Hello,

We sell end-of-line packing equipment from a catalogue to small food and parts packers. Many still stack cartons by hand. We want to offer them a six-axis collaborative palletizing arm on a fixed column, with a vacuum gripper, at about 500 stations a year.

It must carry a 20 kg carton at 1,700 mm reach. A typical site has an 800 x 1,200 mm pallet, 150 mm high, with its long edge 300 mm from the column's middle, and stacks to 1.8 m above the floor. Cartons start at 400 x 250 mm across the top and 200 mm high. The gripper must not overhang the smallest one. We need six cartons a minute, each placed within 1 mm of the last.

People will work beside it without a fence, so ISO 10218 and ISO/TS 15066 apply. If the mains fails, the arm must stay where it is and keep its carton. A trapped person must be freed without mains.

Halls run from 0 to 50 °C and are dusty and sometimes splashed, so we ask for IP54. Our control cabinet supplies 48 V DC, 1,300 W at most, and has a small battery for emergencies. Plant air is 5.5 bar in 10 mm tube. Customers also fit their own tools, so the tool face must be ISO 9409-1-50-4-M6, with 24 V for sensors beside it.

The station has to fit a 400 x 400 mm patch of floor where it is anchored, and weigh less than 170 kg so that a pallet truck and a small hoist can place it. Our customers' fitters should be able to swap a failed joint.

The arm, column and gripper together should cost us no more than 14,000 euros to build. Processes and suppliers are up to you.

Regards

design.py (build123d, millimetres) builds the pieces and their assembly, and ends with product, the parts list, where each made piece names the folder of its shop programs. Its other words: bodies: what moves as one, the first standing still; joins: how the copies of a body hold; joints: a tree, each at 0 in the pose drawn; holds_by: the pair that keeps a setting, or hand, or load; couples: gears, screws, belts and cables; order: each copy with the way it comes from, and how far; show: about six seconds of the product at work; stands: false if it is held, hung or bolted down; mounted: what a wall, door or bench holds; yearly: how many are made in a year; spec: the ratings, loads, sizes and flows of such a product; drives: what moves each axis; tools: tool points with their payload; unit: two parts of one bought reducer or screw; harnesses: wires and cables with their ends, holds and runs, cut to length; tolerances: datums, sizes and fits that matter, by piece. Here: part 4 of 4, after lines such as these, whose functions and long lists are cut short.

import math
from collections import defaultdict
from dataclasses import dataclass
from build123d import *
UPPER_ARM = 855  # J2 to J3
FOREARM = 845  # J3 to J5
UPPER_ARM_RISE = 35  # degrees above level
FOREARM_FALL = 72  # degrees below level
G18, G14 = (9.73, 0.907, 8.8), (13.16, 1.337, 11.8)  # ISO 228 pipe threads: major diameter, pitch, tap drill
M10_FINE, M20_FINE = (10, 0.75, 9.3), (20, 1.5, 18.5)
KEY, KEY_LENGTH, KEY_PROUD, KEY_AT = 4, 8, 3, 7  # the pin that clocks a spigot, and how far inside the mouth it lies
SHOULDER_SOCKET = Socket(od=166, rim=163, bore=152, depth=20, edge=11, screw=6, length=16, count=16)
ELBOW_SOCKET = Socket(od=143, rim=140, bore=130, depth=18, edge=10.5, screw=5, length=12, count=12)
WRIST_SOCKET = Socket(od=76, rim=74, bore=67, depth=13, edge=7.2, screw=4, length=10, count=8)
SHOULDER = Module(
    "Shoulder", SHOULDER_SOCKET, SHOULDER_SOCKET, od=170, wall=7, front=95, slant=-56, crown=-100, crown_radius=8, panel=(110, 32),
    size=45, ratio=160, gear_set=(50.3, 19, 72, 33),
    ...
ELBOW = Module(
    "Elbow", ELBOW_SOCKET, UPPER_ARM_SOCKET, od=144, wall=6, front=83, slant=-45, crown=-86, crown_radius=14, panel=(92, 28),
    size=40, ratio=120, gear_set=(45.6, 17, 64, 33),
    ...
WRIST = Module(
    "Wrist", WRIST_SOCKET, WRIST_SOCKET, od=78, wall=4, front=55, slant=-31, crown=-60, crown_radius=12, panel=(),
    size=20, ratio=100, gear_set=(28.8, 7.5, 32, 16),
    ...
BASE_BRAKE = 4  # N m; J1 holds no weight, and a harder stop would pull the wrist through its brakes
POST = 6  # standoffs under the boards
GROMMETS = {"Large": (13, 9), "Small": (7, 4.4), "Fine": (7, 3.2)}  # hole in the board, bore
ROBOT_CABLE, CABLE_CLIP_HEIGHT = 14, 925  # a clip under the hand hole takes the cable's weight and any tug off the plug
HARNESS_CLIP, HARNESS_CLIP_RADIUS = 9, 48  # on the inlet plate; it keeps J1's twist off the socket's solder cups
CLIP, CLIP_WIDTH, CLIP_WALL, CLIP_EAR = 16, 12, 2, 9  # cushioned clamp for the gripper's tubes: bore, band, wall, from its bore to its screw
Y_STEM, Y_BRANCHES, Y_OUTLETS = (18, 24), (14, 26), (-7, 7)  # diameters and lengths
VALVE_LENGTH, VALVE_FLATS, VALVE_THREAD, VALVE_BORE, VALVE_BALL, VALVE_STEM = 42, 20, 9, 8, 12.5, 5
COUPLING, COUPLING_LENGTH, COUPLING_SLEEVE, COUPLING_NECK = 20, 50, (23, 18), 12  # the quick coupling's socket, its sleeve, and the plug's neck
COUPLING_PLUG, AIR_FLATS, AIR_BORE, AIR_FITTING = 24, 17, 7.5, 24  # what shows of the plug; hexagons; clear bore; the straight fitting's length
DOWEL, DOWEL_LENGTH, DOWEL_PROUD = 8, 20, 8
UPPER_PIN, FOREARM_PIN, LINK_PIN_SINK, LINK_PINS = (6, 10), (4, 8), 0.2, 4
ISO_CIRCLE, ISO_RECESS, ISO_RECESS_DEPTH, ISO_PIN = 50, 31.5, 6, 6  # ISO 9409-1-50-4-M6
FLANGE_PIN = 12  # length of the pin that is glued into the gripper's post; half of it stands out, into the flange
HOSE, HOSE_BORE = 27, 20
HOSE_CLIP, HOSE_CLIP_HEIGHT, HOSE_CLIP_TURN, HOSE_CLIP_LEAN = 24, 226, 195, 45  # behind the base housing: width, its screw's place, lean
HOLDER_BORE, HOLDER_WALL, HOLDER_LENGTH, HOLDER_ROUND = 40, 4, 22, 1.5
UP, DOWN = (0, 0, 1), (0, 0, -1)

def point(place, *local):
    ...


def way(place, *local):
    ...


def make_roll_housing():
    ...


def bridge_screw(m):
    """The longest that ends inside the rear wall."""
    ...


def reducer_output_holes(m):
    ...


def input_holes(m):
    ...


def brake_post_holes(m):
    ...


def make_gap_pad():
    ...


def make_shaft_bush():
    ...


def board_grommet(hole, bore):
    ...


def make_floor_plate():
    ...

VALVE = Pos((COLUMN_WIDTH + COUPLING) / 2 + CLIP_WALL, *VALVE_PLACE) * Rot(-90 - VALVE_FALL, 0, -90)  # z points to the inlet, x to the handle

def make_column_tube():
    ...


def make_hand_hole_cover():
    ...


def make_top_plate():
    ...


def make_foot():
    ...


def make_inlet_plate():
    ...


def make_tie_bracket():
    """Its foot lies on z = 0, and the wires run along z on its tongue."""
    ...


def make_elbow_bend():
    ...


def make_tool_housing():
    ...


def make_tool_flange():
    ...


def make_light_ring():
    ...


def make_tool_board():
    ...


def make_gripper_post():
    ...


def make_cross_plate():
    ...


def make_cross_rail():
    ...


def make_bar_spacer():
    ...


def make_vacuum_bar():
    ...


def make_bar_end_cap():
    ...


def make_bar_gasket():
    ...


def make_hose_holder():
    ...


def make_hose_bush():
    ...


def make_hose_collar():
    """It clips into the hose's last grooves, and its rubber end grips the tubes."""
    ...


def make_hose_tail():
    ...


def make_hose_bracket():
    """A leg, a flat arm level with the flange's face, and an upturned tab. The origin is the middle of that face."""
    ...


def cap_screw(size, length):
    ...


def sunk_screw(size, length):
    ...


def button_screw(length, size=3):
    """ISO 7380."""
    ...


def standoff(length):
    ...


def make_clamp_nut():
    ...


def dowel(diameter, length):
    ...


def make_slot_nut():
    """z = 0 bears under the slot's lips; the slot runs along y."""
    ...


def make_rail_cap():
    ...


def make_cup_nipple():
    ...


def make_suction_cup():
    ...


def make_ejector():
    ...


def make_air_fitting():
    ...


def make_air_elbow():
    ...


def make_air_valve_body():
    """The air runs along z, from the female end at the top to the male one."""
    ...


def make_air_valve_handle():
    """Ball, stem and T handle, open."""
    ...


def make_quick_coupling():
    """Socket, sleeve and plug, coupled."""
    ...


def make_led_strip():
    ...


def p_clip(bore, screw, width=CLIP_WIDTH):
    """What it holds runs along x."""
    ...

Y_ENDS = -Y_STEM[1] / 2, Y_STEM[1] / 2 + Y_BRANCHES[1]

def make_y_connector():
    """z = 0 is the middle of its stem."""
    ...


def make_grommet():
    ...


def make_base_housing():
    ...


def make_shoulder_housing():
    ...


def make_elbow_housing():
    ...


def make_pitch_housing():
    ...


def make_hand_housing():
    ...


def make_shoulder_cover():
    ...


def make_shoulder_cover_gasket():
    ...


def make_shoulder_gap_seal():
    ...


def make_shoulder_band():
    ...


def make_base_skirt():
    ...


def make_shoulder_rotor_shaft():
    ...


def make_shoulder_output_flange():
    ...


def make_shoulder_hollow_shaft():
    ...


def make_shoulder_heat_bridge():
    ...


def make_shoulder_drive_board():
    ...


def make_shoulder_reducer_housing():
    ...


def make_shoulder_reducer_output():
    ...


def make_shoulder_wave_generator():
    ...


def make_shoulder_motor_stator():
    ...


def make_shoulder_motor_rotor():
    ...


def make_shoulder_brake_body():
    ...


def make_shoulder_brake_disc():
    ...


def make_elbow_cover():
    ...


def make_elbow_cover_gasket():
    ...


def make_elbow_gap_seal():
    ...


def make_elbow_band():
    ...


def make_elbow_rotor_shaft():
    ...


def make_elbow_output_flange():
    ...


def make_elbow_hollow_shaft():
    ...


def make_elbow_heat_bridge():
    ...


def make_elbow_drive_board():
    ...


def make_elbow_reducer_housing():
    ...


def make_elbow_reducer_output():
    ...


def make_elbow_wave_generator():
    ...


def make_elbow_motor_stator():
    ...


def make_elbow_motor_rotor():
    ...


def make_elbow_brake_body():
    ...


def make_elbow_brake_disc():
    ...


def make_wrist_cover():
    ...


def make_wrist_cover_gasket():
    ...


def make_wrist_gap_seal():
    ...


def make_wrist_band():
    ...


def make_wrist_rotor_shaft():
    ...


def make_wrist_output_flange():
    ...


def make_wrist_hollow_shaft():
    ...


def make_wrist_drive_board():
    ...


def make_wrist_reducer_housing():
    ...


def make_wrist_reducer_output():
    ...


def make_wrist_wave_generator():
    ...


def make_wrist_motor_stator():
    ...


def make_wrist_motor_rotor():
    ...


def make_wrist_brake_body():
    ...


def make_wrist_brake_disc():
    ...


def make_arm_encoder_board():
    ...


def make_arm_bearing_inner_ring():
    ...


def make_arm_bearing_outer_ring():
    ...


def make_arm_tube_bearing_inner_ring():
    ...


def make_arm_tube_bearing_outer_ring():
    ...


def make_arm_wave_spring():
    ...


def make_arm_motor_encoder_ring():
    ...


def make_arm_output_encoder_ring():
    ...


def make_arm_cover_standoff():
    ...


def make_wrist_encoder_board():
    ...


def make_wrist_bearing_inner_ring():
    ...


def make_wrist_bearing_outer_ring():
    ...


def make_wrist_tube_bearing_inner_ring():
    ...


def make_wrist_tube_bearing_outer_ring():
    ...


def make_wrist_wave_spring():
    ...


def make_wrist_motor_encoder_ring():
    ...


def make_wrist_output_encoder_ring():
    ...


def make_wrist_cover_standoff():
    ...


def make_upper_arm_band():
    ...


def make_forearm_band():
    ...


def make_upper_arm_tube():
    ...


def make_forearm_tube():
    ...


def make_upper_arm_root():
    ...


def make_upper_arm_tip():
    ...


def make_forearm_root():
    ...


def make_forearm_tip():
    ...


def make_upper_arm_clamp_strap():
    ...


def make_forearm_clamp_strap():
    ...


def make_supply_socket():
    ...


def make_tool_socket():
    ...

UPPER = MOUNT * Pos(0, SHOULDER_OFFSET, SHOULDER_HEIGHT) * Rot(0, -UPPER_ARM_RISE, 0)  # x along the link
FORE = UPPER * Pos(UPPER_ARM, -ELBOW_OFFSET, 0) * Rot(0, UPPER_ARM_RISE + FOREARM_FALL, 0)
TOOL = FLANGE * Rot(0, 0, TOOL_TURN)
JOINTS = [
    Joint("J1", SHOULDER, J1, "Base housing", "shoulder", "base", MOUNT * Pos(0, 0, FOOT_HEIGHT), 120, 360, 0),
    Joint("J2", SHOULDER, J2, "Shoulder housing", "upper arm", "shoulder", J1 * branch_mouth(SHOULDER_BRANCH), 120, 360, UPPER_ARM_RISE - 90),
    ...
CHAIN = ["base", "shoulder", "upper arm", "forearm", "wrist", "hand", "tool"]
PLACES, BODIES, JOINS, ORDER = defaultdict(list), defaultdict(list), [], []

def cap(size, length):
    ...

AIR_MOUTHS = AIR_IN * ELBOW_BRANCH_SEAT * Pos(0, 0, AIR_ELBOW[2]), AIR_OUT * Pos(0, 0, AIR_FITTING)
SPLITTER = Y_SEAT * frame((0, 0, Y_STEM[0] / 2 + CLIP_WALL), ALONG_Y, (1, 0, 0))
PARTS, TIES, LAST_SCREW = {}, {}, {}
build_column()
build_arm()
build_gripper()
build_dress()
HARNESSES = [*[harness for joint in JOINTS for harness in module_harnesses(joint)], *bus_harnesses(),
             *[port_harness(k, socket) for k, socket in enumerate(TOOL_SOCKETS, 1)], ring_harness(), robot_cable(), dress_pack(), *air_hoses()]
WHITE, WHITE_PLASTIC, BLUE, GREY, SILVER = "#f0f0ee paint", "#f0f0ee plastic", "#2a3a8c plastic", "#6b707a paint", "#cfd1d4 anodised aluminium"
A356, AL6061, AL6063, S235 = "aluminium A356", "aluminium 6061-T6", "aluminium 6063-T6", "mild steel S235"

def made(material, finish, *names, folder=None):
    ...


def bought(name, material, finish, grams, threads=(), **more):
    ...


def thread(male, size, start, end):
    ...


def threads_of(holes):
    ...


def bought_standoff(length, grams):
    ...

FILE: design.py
def brake_pieces(name, m, torque):
    brake = f"spring-applied hollow brake {torque} N m, 48 V, {round(48 ** 2 / m.brake[2])} W, held at 24 V, bore {m.shaft[0]} with two flats, {m.brake[0]} x {m.brake[1]}"
    return {f"{name} brake body": bought(brake, S235, "zinc steel", round(0.92 * m.grams[3]), threads_of(brake_post_holes(m))),
            f"{name} brake disc": bought(brake, "steel", "blackened steel", round(0.08 * m.grams[3]))}


def module_pieces(m):
    gear, stator_grams, rotor_grams, _ = m.grams
    # The gear maker builds each unit to order round its stock cup set, whose ring gear is 70, 135 or 155 across and whose cup is
    # 28.8, 45.6 or 50.3 long. The output bearings bear static tilting moments of about 200, 2,100 and 2,800 N m.
    reducer = (f"strain wave reducer, high-torque cup unit {m.size}, {m.ratio} to 1, {m.torque[0]} N m, "
               f"peak {m.torque[1]} N m, with hollow input hub and crossed roller output bearing")
    motor = f"frameless torque motor {m.motor[0]} x {m.motor[1]}, bore {m.motor[4]}, {m.torque[2]} N m, 48 V, 3200 rpm"
    return {
        **made("PC-ABS", WHITE_PLASTIC, f"{m.name} cover"),
        **made("foam", "#b9b9b7 plastic", f"{m.name} cover gasket"),
        **made("felt", "#2b2d33 plastic", f"{m.name} gap seal"),
        **made("alloy steel 42CrMo4", "bright steel", f"{m.name} rotor shaft"),
        **made("aluminium 7075-T6", "aluminium", f"{m.name} output flange"),
        **made(AL6061, "aluminium", f"{m.name} hollow shaft"),
        **made("FR4", "green", f"{m.name} drive board"),
        f"{m.name} reducer housing": bought(reducer, "alloy steel", "grey steel", round(0.59 * gear)),
        f"{m.name} reducer output": bought(reducer, "bearing steel", "bright steel", round(0.27 * gear), threads_of(reducer_output_holes(m))),
        f"{m.name} wave generator": bought(reducer, "alloy steel", "bright steel", round(0.14 * gear), threads_of(input_holes(m))),
        f"{m.name} motor stator": bought(motor, "electrical steel and copper, potted", "copper", stator_grams),
        f"{m.name} motor rotor": bought(motor, "steel ring with neodymium magnets", "nickel", rotor_grams),
        **brake_pieces(m.name, m, m.torque[3]),
    }


def shared_pieces(name, m, bearing, spring, grams):
    tube_bearing = "sealed thin section bearing {} x {} x {}, radial".format(*m.tube_bearing)
    return {
        **made("FR4", "green", f"{name} encoder board"),
        f"{name} bearing inner ring": bought(bearing, "bearing steel", "bright steel", grams[0]),
        f"{name} bearing outer ring": bought(bearing, "bearing steel", "bright steel", grams[1]),
        f"{name} tube bearing inner ring": bought(tube_bearing, "bearing steel", "bright steel", grams[6]),
        f"{name} tube bearing outer ring": bought(tube_bearing, "bearing steel", "bright steel", grams[7]),
        f"{name} wave spring": bought(spring, "spring steel", "bright steel", grams[2], flexible=True),
        f"{name} motor encoder ring": bought(f"absolute magnetic encoder ring {m.rings[0]}, axial, two tracks, on a hub", "stainless steel 430", "blackened steel", grams[3]),
        f"{name} output encoder ring": bought(f"absolute magnetic encoder ring {m.rings[1]}, axial, two tracks", "stainless steel 430", "blackened steel", grams[4]),
        f"{name} cover standoff": bought_standoff(m.cover_post, grams[5]),
    }


CAP_SCREWS = [(3, 16), (3, 25), (4, 8), (4, 10), (4, 12), (4, 20), (4, 35), (4, 40), (5, 8), (5, 14), (5, 20), (5, 30), (5, 50),
              (6, 16), (6, 60), (8, 16), (10, 30)]
BALL_VALVE = "mini ball valve G1/4, male to female, low T handle, 15 bar"
PIECES = {
    **made(S235, GREY, "Floor plate", "Column tube", "Top plate"),
    **made(A356, WHITE, "Foot", "Base housing", "Shoulder housing", "Elbow housing", "Pitch housing", "Hand housing", "Elbow bend"),
    **made(AL6061, SILVER, "Upper arm tube", "Upper arm root", "Upper arm tip", "Forearm tube", "Forearm root", "Forearm tip", "Roll housing",
           "Tool housing", "Tool flange", "Gripper post", "Cross plate", "Bar spacer"),
    **made(AL6063, SILVER, "Cross rail", "Vacuum bar"),
    **made(AL6063, "aluminium", "Shoulder heat bridge", "Elbow heat bridge"),
    **made(AL6061, "aluminium", "Inlet plate"),
    **made("PA6-GF30", "#1c1c1e plastic", "Hose holder"),
    **made(AL6061, "#1f74d0 anodised aluminium", "Bar end cap"),
    **made("rubber NBR", "black rubber", "Bar gasket"),
    **made("stainless steel 304", "stainless steel", "Upper arm clamp strap", "Forearm clamp strap", "Hose bracket"),
    **made("PC", "#5af0b4 plastic", "Light ring"),
    **made("FR4", "green", "Tool board"),
    **made("silicone", BLUE, "Shoulder band", "Forearm band", "Base skirt"),
    **made("silicone", WHITE_PLASTIC, "Seam band", folder="shoulder_band"),
    **made("silicone", WHITE_PLASTIC, "Elbow band", "Wrist band"),
    **made("silicone", BLUE, "Upper arm band"),
    **made("silicone", BLUE, "Roll band", folder="wrist_band"),
    **module_pieces(SHOULDER), **module_pieces(ELBOW), **module_pieces(WRIST), **brake_pieces("Base", SHOULDER, BASE_BRAKE),
    **shared_pieces("Arm", SHOULDER, "thin section bearing 40 x 52 x 7, radial, 3.4 kN",
                    "wave spring washer for bearing 6205, 51.6 x 46 x 0.6, 100 N", (12, 21, 2.02, 42, 16, 6.68, 3, 5)),
    **shared_pieces("Wrist", WRIST, "BEARING 6803", "wave spring washer for bearing 6000, 25.6 x 21.4 x 0.3, 40 N", (3, 5, 0.365, 18, 5, 2.7, 1, 2)),
    **made("stainless steel 304", "stainless steel", "Tie bracket"),
    **made(S235, GREY, "Hand hole cover"),
    "Board standoff": bought_standoff(POST, 1.41),
    **{cap(size, length): {"bought": f"ISO4762 M{size}x{length}"} for size, length in CAP_SCREWS},
    **{f"Rim screw M{s.screw}, thread lock": {"bought": f"ISO10642 M{s.screw}x{s.length}"} for s in (SHOULDER_SOCKET, ELBOW_SOCKET, WRIST_SOCKET)},
    **{f"Bridge screw M4x{bridge_screw(m)}, thread lock": {"bought": f"ISO10642 M4x{bridge_screw(m)}"} for m in (SHOULDER, ELBOW)},
    "Board screw, thread lock": {"bought": "ISO7380 M3x6"},
    "Cover screw, nylon patch": {"bought": "ISO7380 M3x8"},  # sealing type, with an O-ring under the head
    "End cap screw, thread lock": {"bought": "ISO7380 M3x16"},
    "Hand hole screw, nylon patch": {"bought": "ISO7380 M5x10", "finish": "zinc steel"},
    "Rail cap screw, thread lock": {"bought": "ISO7380 M6x12", "finish": "zinc steel"},
    "Earth screw": {"bought": "ISO4762 M4x8"},  # locked by its toothed ring terminal
    **{f"Clamp screw M5x{length}": {"bought": f"ISO4762 M5x{length}"} for length in (16, 20)},
    "Clamp nut": {"bought": "ISO7040 M5"},
    "Foot dowel": {"bought": f"ISO2338 {DOWEL}x{DOWEL_LENGTH}"},
    "Flange pin": {"bought": f"ISO2338 {ISO_PIN}x{FLANGE_PIN}"},  # class h8, which slides in the flange's H7 hole
    "Clocking pin": {"bought": f"ISO2338 {KEY}x{KEY_LENGTH}"},
    **{f"{link} pin": {"bought": "ISO2338 {}x{}".format(*pin), "finish": "stainless steel"} for link, pin in (("Upper arm", UPPER_PIN), ("Forearm", FOREARM_PIN))},
    "Gap pad": bought("thermal gap pad 50 x 15, 5 W/m K, self-adhesive, 1.5 thick and squeezed to 1", "silicone rubber", "#8d96a3 plastic", 2.5),
    "Shaft bush": bought("split rubber cable bush for a 9 mm bore, 9.4 x 3.2 x 6", "rubber", "black rubber", 0.4),
    "Slot nut": bought("sliding slot nut for a 6 mm slot, M5", "steel", "zinc steel", 3, [thread(False, 5, 0, -4)]),
    "Rail cap": bought("screw-on profile end cap 25 x 25", "PA6", "black plastic", 2),
    "Cup nipple": bought("bellows suction cup 30 mm, 2.5 folds, silicone, G1/8 male with 1 mm restrictor, 24 N", "brass", "nickel", 12.5, [thread(True, G18, 0, 7.5)]),
    "Suction cup": bought("bellows suction cup 30 mm, 2.5 folds, silicone, G1/8 male with 1 mm restrictor, 24 N", "silicone rubber", "#c0143c plastic", 5.11),
    "Ejector": bought("vacuum ejector G1/8, 100 l/min at 5.5 bar, with silencer, normally open 24 V valve and vacuum switch", "PA6-GF30",
                      "#d8d8d8 plastic", 60, [thread(True, G18, 0, -7.5)]),
    "Air fitting": bought("push-in pneumatic fitting G1/4, 10 mm tube, straight, 10 bar", "brass", "nickel", 29, [thread(True, G14, 0, -7)]),
    "Air elbow": bought("push-in elbow G1/4, 10 mm tube, all metal, 10 bar", "brass", "nickel", 55, [thread(True, G14, 0, -7)]),
    "Air valve body": bought(BALL_VALVE, "brass", "nickel", 62, [thread(male, G14, end * VALVE_LENGTH / 2, end * (VALVE_LENGTH / 2 - VALVE_THREAD))
                                                                 for male, end in ((True, -1), (False, 1))]),
    "Air valve handle": bought(BALL_VALVE, "brass", "nickel", 13),
    "Quick coupling": bought("pneumatic quick coupling, bore 7.5, socket and plug, both G1/4 female, 15 bar", "brass", "nickel", 125,
                             [thread(False, G14, z, z + inward * (VALVE_THREAD + 1)) for z, inward in ((0, 1), (COUPLING_LENGTH + COUPLING_PLUG, -1))]),
    "Supply socket": bought("circular connector M23, 8 pins, 4 for 6 mm2 and 4 for signals, panel, M20 thread, 28 A", "brass, nickel plated", "nickel", 60, [thread(True, M20_FINE, 0, -12)]),
    "Tool socket": bought("circular connector M8, 4 pins, panel, screw-in, with leads, 30 V, 3 A", "brass, nickel plated", "nickel", 6, [thread(True, M10_FINE, 0, -8)]),
    **{f"{size} split grommet": bought(f"split rubber grommet for a {hole} mm hole, {hole} x {bore}, 1.6 mm panel", "rubber", "black rubber", grams)
       for (size, (hole, bore)), grams in zip(GROMMETS.items(), (0.35, 0.2, 0.22))},
    "LED strip": bought("green LED strip, self-adhesive, 5 mm wide, with leads, 24 V, 1 W", "silicone", "#5af0b4 plastic", 2),
    "Y connector": bought("push-in pneumatic Y connector, one 10 mm to two 8 mm tubes, 10 bar", "PBT", "white plastic", 16),
    "Hose tail": bought(f"corrugated conduit {HOSE} x {HOSE_BORE}, cut to 210", "PA12", "#1c1c1e plastic", 25),
    "Hose clip": bought(f"conduit joining clip for {HOSE} mm, with fixing lug, M5", "steel and EPDM", "#1c1c1e paint", 25),
    "Hose collar": bought(f"clip-on conduit end collar for {HOSE} mm, with strain relief for {CLIP} mm", "TPE rubber", "black rubber", 18),
    "Hose bush": bought(f"split rubber conduit bush {HOLDER_BORE} x {HOSE} x {HOLDER_LENGTH}", "rubber", "black rubber", 17),
    "Valve clip": bought(f"cushioned P-clip for {COUPLING} mm, 12 mm band", "steel and EPDM", "zinc steel", 9),
    "Y clip": bought(f"cushioned P-clip for {Y_STEM[0]} mm, 12 mm band", "steel and EPDM", "zinc steel", 8.5),
    "Tube clip": bought(f"cushioned P-clip for {CLIP} mm, 12 mm band", "steel and EPDM", "zinc steel", 8),
    "Cable clip": bought(f"cushioned P-clip for {ROBOT_CABLE} mm, 12 mm band", "steel and EPDM", "zinc steel", 7),
    "Harness clip": bought(f"cushioned P-clip for {HARNESS_CLIP} mm, 12 mm band", "steel and EPDM", "zinc steel", 5.5),
    "Grommet": bought("rubber grommet for a 40 mm hole, 40 x 32, 8 mm panel", "rubber", "black rubber", 9),
}


def copies(name, piece):
    return [place * piece for place in PLACES[name]]


if __name__ == "__main__":
    assembly = Compound(children=[
        *copies("Floor plate", make_floor_plate()),  # Floor plate
        *copies("Column tube", make_column_tube()),  # Column tube
        *copies("Top plate", make_top_plate()),  # Top plate
        *copies("Foot dowel", dowel(DOWEL, DOWEL_LENGTH)),  # Foot dowel
        *copies("Grommet", make_grommet()),  # Grommet
        *copies("Y clip", p_clip(Y_STEM[0], 5)),  # Y clip
        *copies("Quick coupling", make_quick_coupling()),  # Quick coupling
        *copies("Valve clip", p_clip(COUPLING, 5)),  # Valve clip
        *copies("Air valve body", make_air_valve_body()),  # Air valve body
        *copies("Air valve handle", make_air_valve_handle()),  # Air valve handle
        *copies("Air elbow", make_air_elbow()),  # Air elbow
        *copies("Cap screw M5x8, thread lock", cap_screw(5, 8)),  # Cap screw M5x8, thread lock
        *copies("Y connector", make_y_connector()),  # Y connector
        *copies("Air fitting", make_air_fitting()),  # Air fitting
        *copies("Cap screw M5x30, thread lock", cap_screw(5, 30)),  # Cap screw M5x30, thread lock
        *copies("Foot", make_foot()),  # Foot
        *copies("Supply socket", make_supply_socket()),  # Supply socket
        *copies("Harness clip", p_clip(HARNESS_CLIP, 4)),  # Harness clip
        *copies("Cable clip", p_clip(ROBOT_CABLE, 5)),  # Cable clip
        *copies("Hand hole cover", make_hand_hole_cover()),  # Hand hole cover
        *copies("Hand hole screw, nylon patch", button_screw(10, 5)),  # Hand hole screw, nylon patch
        *copies("Earth screw", cap_screw(4, 8)),  # Earth screw
        *copies("Cap screw M10x30, thread lock", cap_screw(10, 30)),  # Cap screw M10x30, thread lock
        *copies("Inlet plate", make_inlet_plate()),  # Inlet plate
        *copies("Shoulder rotor shaft", make_shoulder_rotor_shaft()),  # Shoulder rotor shaft
        *copies("Shoulder motor rotor", make_shoulder_motor_rotor()),  # Shoulder motor rotor
        *copies("Arm bearing inner ring", make_arm_bearing_inner_ring()),  # Arm bearing inner ring
        *copies("Arm bearing outer ring", make_arm_bearing_outer_ring()),  # Arm bearing outer ring
        *copies("Shoulder reducer housing", make_shoulder_reducer_housing()),  # Shoulder reducer housing
        *copies("Shoulder reducer output", make_shoulder_reducer_output()),  # Shoulder reducer output
        *copies("Shoulder wave generator", make_shoulder_wave_generator()),  # Shoulder wave generator
        *copies("Base housing", make_base_housing()),  # Base housing
        *copies("Shoulder motor stator", make_shoulder_motor_stator()),  # Shoulder motor stator
        *copies("Cap screw M6x60, thread lock", cap_screw(6, 60)),  # Cap screw M6x60, thread lock
        *copies("Cap screw M4x40, thread lock", cap_screw(4, 40)),  # Cap screw M4x40, thread lock
        *copies("Arm tube bearing inner ring", make_arm_tube_bearing_inner_ring()),  # Arm tube bearing inner ring
        *copies("Arm tube bearing outer ring", make_arm_tube_bearing_outer_ring()),  # Arm tube bearing outer ring
        *copies("Base brake body", make_shoulder_brake_body()),  # Base brake body
        *copies("Base brake disc", make_shoulder_brake_disc()),  # Base brake disc
        *copies("Clocking pin", dowel(KEY, KEY_LENGTH)),  # Clocking pin
        *copies("Shoulder heat bridge", make_shoulder_heat_bridge()),  # Shoulder heat bridge
        *copies("Bridge screw M4x40, thread lock", sunk_screw(4, 40)),  # Bridge screw M4x40, thread lock
        *copies("Gap pad", make_gap_pad()),  # Gap pad
        *copies("Arm wave spring", make_arm_wave_spring()),  # Arm wave spring
        *copies("Shoulder brake body", make_shoulder_brake_body()),  # Shoulder brake body
        *copies("Shoulder brake disc", make_shoulder_brake_disc()),  # Shoulder brake disc
        *copies("Cap screw M5x20, thread lock", cap_screw(5, 20)),  # Cap screw M5x20, thread lock
        *copies("Shoulder output flange", make_shoulder_output_flange()),  # Shoulder output flange
        *copies("Shoulder hollow shaft", make_shoulder_hollow_shaft()),  # Shoulder hollow shaft
        *copies("Cap screw M8x16, thread lock", cap_screw(8, 16)),  # Cap screw M8x16, thread lock
        *copies("Shoulder gap seal", make_shoulder_gap_seal()),  # Shoulder gap seal
        *copies("Arm motor encoder ring", make_arm_motor_encoder_ring()),  # Arm motor encoder ring
        *copies("Arm output encoder ring", make_arm_output_encoder_ring()),  # Arm output encoder ring
        *copies("Board standoff", standoff(POST)),  # Board standoff
        *copies("Arm encoder board", make_arm_encoder_board()),  # Arm encoder board
        *copies("Shoulder drive board", make_shoulder_drive_board()),  # Shoulder drive board
        *copies("Large split grommet", board_grommet(*GROMMETS["Large"])),  # Large split grommet
        *copies("Arm cover standoff", make_arm_cover_standoff()),  # Arm cover standoff
        *copies("Rim screw M6, thread lock", sunk_screw(SHOULDER_SOCKET.screw, SHOULDER_SOCKET.length)),  # Rim screw M6, thread lock
        *copies("Seam band", make_shoulder_band()),  # Seam band
        *copies("Base skirt", make_base_skirt()),  # Base skirt
        *copies("Shoulder band", make_shoulder_band()),  # Shoulder band
        *copies("Shoulder housing", make_shoulder_housing()),  # Shoulder housing
        *copies("Upper arm tube", make_upper_arm_tube()),  # Upper arm tube
        *copies("Upper arm root", make_upper_arm_root()),  # Upper arm root
        *copies("Upper arm tip", make_upper_arm_tip()),  # Upper arm tip
        *copies("Upper arm pin", dowel(*UPPER_PIN)),  # Upper arm pin
        *copies("Forearm pin", dowel(*FOREARM_PIN)),  # Forearm pin
        *copies("Tie bracket", make_tie_bracket()),  # Tie bracket
        *copies("Elbow rotor shaft", make_elbow_rotor_shaft()),  # Elbow rotor shaft
        *copies("Elbow motor rotor", make_elbow_motor_rotor()),  # Elbow motor rotor
        *copies("Elbow reducer housing", make_elbow_reducer_housing()),  # Elbow reducer housing
        *copies("Elbow reducer output", make_elbow_reducer_output()),  # Elbow reducer output
        *copies("Elbow wave generator", make_elbow_wave_generator()),  # Elbow wave generator
        *copies("Elbow housing", make_elbow_housing()),  # Elbow housing
        *copies("Elbow motor stator", make_elbow_motor_stator()),  # Elbow motor stator
        *copies("Elbow brake body", make_elbow_brake_body()),  # Elbow brake body
        *copies("Elbow brake disc", make_elbow_brake_disc()),  # Elbow brake disc
        *copies("Cap screw M4x20, thread lock", cap_screw(4, 20)),  # Cap screw M4x20, thread lock
        *copies("Cap screw M4x35, thread lock", cap_screw(4, 35)),  # Cap screw M4x35, thread lock
        *copies("Cap screw M5x50, thread lock", cap_screw(5, 50)),  # Cap screw M5x50, thread lock
        *copies("Elbow heat bridge", make_elbow_heat_bridge()),  # Elbow heat bridge
        *copies("Bridge screw M4x35, thread lock", sunk_screw(4, 35)),  # Bridge screw M4x35, thread lock
        *copies("Elbow output flange", make_elbow_output_flange()),  # Elbow output flange
        *copies("Elbow hollow shaft", make_elbow_hollow_shaft()),  # Elbow hollow shaft
        *copies("Cap screw M6x16, thread lock", cap_screw(6, 16)),  # Cap screw M6x16, thread lock
        *copies("Elbow gap seal", make_elbow_gap_seal()),  # Elbow gap seal
        *copies("Elbow drive board", make_elbow_drive_board()),  # Elbow drive board
        *copies("Small split grommet", board_grommet(*GROMMETS["Small"])),  # Small split grommet
        *copies("Rim screw M5, thread lock", sunk_screw(ELBOW_SOCKET.screw, ELBOW_SOCKET.length)),  # Rim screw M5, thread lock
        *copies("Upper arm band", make_upper_arm_band()),  # Upper arm band
        *copies("Elbow bend", make_elbow_bend()),  # Elbow bend
        *copies("Elbow band", make_elbow_band()),  # Elbow band
        *copies("Forearm tube", make_forearm_tube()),  # Forearm tube
        *copies("Forearm root", make_forearm_root()),  # Forearm root
        *copies("Forearm tip", make_forearm_tip()),  # Forearm tip
        *copies("Forearm band", make_forearm_band()),  # Forearm band
        *copies("Wrist rotor shaft", make_wrist_rotor_shaft()),  # Wrist rotor shaft

        *copies("Wrist motor rotor", make_wrist_motor_rotor()),  # Wrist motor rotor
        *copies("Wrist bearing inner ring", make_wrist_bearing_inner_ring()),  # Wrist bearing inner ring
        *copies("Wrist bearing outer ring", make_wrist_bearing_outer_ring()),  # Wrist bearing outer ring
        *copies("Wrist reducer housing", make_wrist_reducer_housing()),  # Wrist reducer housing
        *copies("Wrist reducer output", make_wrist_reducer_output()),  # Wrist reducer output
        *copies("Wrist wave generator", make_wrist_wave_generator()),  # Wrist wave generator
        *copies("Roll housing", make_roll_housing()),  # Roll housing
        *copies("Wrist motor stator", make_wrist_motor_stator()),  # Wrist motor stator
        *copies("Cap screw M3x25, thread lock", cap_screw(3, 25)),  # Cap screw M3x25, thread lock
        *copies("Cap screw M4x10, thread lock", cap_screw(4, 10)),  # Cap screw M4x10, thread lock
        *copies("Wrist tube bearing inner ring", make_wrist_tube_bearing_inner_ring()),  # Wrist tube bearing inner ring
        *copies("Wrist tube bearing outer ring", make_wrist_tube_bearing_outer_ring()),  # Wrist tube bearing outer ring
        *copies("Wrist wave spring", make_wrist_wave_spring()),  # Wrist wave spring
        *copies("Wrist brake body", make_wrist_brake_body()),  # Wrist brake body
        *copies("Wrist brake disc", make_wrist_brake_disc()),  # Wrist brake disc
        *copies("Cap screw M3x16, thread lock", cap_screw(3, 16)),  # Cap screw M3x16, thread lock
        *copies("Wrist output flange", make_wrist_output_flange()),  # Wrist output flange
        *copies("Wrist hollow shaft", make_wrist_hollow_shaft()),  # Wrist hollow shaft
        *copies("Cap screw M4x12, thread lock", cap_screw(4, 12)),  # Cap screw M4x12, thread lock
        *copies("Wrist gap seal", make_wrist_gap_seal()),  # Wrist gap seal
        *copies("Wrist motor encoder ring", make_wrist_motor_encoder_ring()),  # Wrist motor encoder ring
        *copies("Wrist output encoder ring", make_wrist_output_encoder_ring()),  # Wrist output encoder ring
        *copies("Wrist encoder board", make_wrist_encoder_board()),  # Wrist encoder board
        *copies("Wrist drive board", make_wrist_drive_board()),  # Wrist drive board
        *copies("Board screw, thread lock", button_screw(6)),  # Board screw, thread lock
        *copies("Rim screw M4, thread lock", sunk_screw(WRIST_SOCKET.screw, WRIST_SOCKET.length)),  # Rim screw M4, thread lock
        *copies("Pitch housing", make_pitch_housing()),  # Pitch housing
        *copies("Wrist cover standoff", make_wrist_cover_standoff()),  # Wrist cover standoff
        *copies("Roll band", make_wrist_band()),  # Roll band
        *copies("Hand housing", make_hand_housing()),  # Hand housing
        *copies("Wrist band", make_wrist_band()),  # Wrist band
        *copies("Fine split grommet", board_grommet(*GROMMETS["Fine"])),  # Fine split grommet
        *copies("Shaft bush", make_shaft_bush()),  # Shaft bush
        *copies("Tool housing", make_tool_housing()),  # Tool housing
        *copies("LED strip", make_led_strip()),  # LED strip
        *copies("Light ring", make_light_ring()),  # Light ring
        *copies("Tool socket", make_tool_socket()),  # Tool socket
        *copies("Tool flange", make_tool_flange()),  # Tool flange
        *copies("Flange pin", dowel(ISO_PIN, FLANGE_PIN)),  # Flange pin
        *copies("Tool board", make_tool_board()),  # Tool board
        *copies("Shoulder cover gasket", make_shoulder_cover_gasket()),  # Shoulder cover gasket
        *copies("Shoulder cover", make_shoulder_cover()),  # Shoulder cover
        *copies("Cover screw, nylon patch", button_screw(8)),  # Cover screw, nylon patch
        *copies("Elbow cover gasket", make_elbow_cover_gasket()),  # Elbow cover gasket
        *copies("Elbow cover", make_elbow_cover()),  # Elbow cover
        *copies("Wrist cover gasket", make_wrist_cover_gasket()),  # Wrist cover gasket
        *copies("Wrist cover", make_wrist_cover()),  # Wrist cover
        *copies("Hose bracket", make_hose_bracket()),  # Hose bracket
        *copies("Gripper post", make_gripper_post()),  # Gripper post
        *copies("Cross plate", make_cross_plate()),  # Cross plate
        *copies("Cross rail", make_cross_rail()),  # Cross rail
        *copies("Slot nut", make_slot_nut()),  # Slot nut
        *copies("Rail cap", make_rail_cap()),  # Rail cap
        *copies("Rail cap screw, thread lock", button_screw(12, 6)),  # Rail cap screw, thread lock
        *copies("Cap screw M5x14, thread lock", cap_screw(5, 14)),  # Cap screw M5x14, thread lock
        *copies("Vacuum bar", make_vacuum_bar()),  # Vacuum bar
        *copies("Bar gasket", make_bar_gasket()),  # Bar gasket
        *copies("Bar end cap", make_bar_end_cap()),  # Bar end cap
        *copies("End cap screw, thread lock", button_screw(16)),  # End cap screw, thread lock
        *copies("Cup nipple", make_cup_nipple()),  # Cup nipple
        *copies("Suction cup", make_suction_cup()),  # Suction cup
        *copies("Ejector", make_ejector()),  # Ejector
        *copies("Bar spacer", make_bar_spacer()),  # Bar spacer
        *copies("Upper arm clamp strap", make_upper_arm_clamp_strap()),  # Upper arm clamp strap
        *copies("Hose holder", make_hose_holder()),  # Hose holder
        *copies("Clamp screw M5x20", cap_screw(5, 20)),  # Clamp screw M5x20
        *copies("Clamp nut", make_clamp_nut()),  # Clamp nut
        *copies("Clamp screw M5x16", cap_screw(5, 16)),  # Clamp screw M5x16
        *copies("Forearm clamp strap", make_forearm_clamp_strap()),  # Forearm clamp strap
        *copies("Tube clip", p_clip(CLIP, 5)),  # Tube clip
        *copies("Cap screw M4x8, thread lock", cap_screw(4, 8)),  # Cap screw M4x8, thread lock
        *copies("Hose bush", make_hose_bush()),  # Hose bush
        *copies("Hose tail", make_hose_tail()),  # Hose tail
        *copies("Hose collar", make_hose_collar()),  # Hose collar
        *copies("Hose clip", p_clip(HOSE, 5, HOSE_CLIP)),  # Hose clip
    ])


def working_pose(swing, out, up, spin=0):
    x, _, z = Vector(point(FORE, FOREARM, 0, 0)) - UPPER.position + Vector(out, 0, up)
    elbow = -math.acos((x * x + z * z - UPPER_ARM ** 2 - FOREARM ** 2) / (2 * UPPER_ARM * FOREARM))
    rise = math.atan2(z, x) - math.atan2(FOREARM * math.sin(elbow), UPPER_ARM + FOREARM * math.cos(elbow))
    j2, j3 = math.degrees(rise) - UPPER_ARM_RISE, math.degrees(elbow) + UPPER_ARM_RISE + FOREARM_FALL
    return {"J1": swing, "J2": round(j2, 1), "J3": round(j3, 1), "J4": 0, "J5": round(j2 + j3, 1), "J6": spin}


product = {
    "name": "Six-axis palletizing collaborative robot arm on a column, with vacuum gripper",
    "yearly": 500,
    "pieces": PIECES,
    "bodies": BODIES,
    "joins": JOINS,
    "joints": [{"name": j.name, "type": "hinge", "on": on, "moves": moves, "at": point(j.place, 0, 0, j.module.front), "axis": way(j.place, *UP),
                "range": [-j.limit - j.drawn_at, j.limit - j.drawn_at]} for j, on, moves in zip(JOINTS, CHAIN, CHAIN[1:])]
    + [{"name": j.name + " rotor", "type": "hinge", "on": j.carrier, "moves": j.name + " rotor", "at": tuple(j.place.position), "axis": way(j.place, *UP)}
       for j in JOINTS]
    + [{"name": "air valve", "type": "hinge", "on": "base", "moves": "air valve", "at": tuple(VALVE.position), "axis": way(VALVE, -1, 0, 0), "range": [0, 90],
        "holds_by": ["Air valve handle-1", "Air valve body-1"]}],
    "couples": [{"follows": j.name + " rotor", "drive": j.name, "ratio": j.module.ratio * (1 if j.carrier == moves else -1),
                 "between": [PARTS[j.name]["cam"], PARTS[j.name]["flexspline"]], "unit": True} for j, moves in zip(JOINTS, CHAIN[1:])],
    # With 20 kg under the gripper at full stretch, J3 holds 291 N m and J2 680. Through gears of 75%, their motors lift 315 and 720 N m
    # without end, and their brakes hold 480 and 1,280. J2's rating is its gear's at 2,000 rpm, which that load passes beyond a reach of
    # 1,300 mm; the gear allows a mean of 820 N m, and at a palletizing cycle's mean 700 rpm it keeps its rated life up to 740.
    "drives": [{"joint": j.name, "by": [PARTS[j.name]["stator"], PARTS[j.name]["rotor"]], "rated": j.module.torque[0], "peak": j.module.torque[1],
                "speed": j.speed, "brake": True} for j in JOINTS],
    "tools": [{"on": "Tool flange-1", "at": tuple(TOOL.position), "payload_kg": 20}],
    "harnesses": HARNESSES,
    "tolerances": {"together": [[f"{link} tube", f"{link} {end}"] for link in ("Upper arm", "Forearm") for end in ("root", "tip")]},
    "order": ORDER,
    "show": [
        {"move": working_pose(0, 0, -150), "seconds": 0.7},
        {"move": working_pose(0, -330, 200), "light": True, "seconds": 0.9},
        {"move": working_pose(45, 0, 600, -45), "seconds": 1},
        {"move": working_pose(90, 400, 700, -90), "seconds": 1},
        {"move": working_pose(90, 400, 500, -90), "seconds": 0.7},
        {"move": working_pose(90, 400, 700, -90), "seconds": 0.6},
        {"move": {"J1": 30, "J2": 40, "J3": 137, "J4": 20, "J5": 60, "J6": 0}, "seconds": 1.4},
        {"move": working_pose(0, 0, 0), "seconds": 1.8},
    ],
    "stands": False,
    "mounted": ["Floor plate-1"],
    "spec": {"grams": 150000,
             "volts": 48, "watts": 1300, "ip": 54, "celsius": [0, 50],
             "flows": [{"of": "air", "bar": 5.5, "in": point(AIR_MOUTHS[0], 0, 0, -2), "out": point(AIR_MOUTHS[1], 0, 0, -2), "bore": 6,
                        "open": {"air valve": 0}, "shut": {"air valve": 90}}]
             + [{"of": "air", "bar": 5.5, "in": point(SPLITTER, 0, 0, Y_ENDS[0] + 2), "out": point(SPLITTER, x, 0, Y_ENDS[1] - 2), "bore": 5}
                for x in Y_OUTLETS]},  # through the valve and the Y; tubes lead on to the ejectors
}
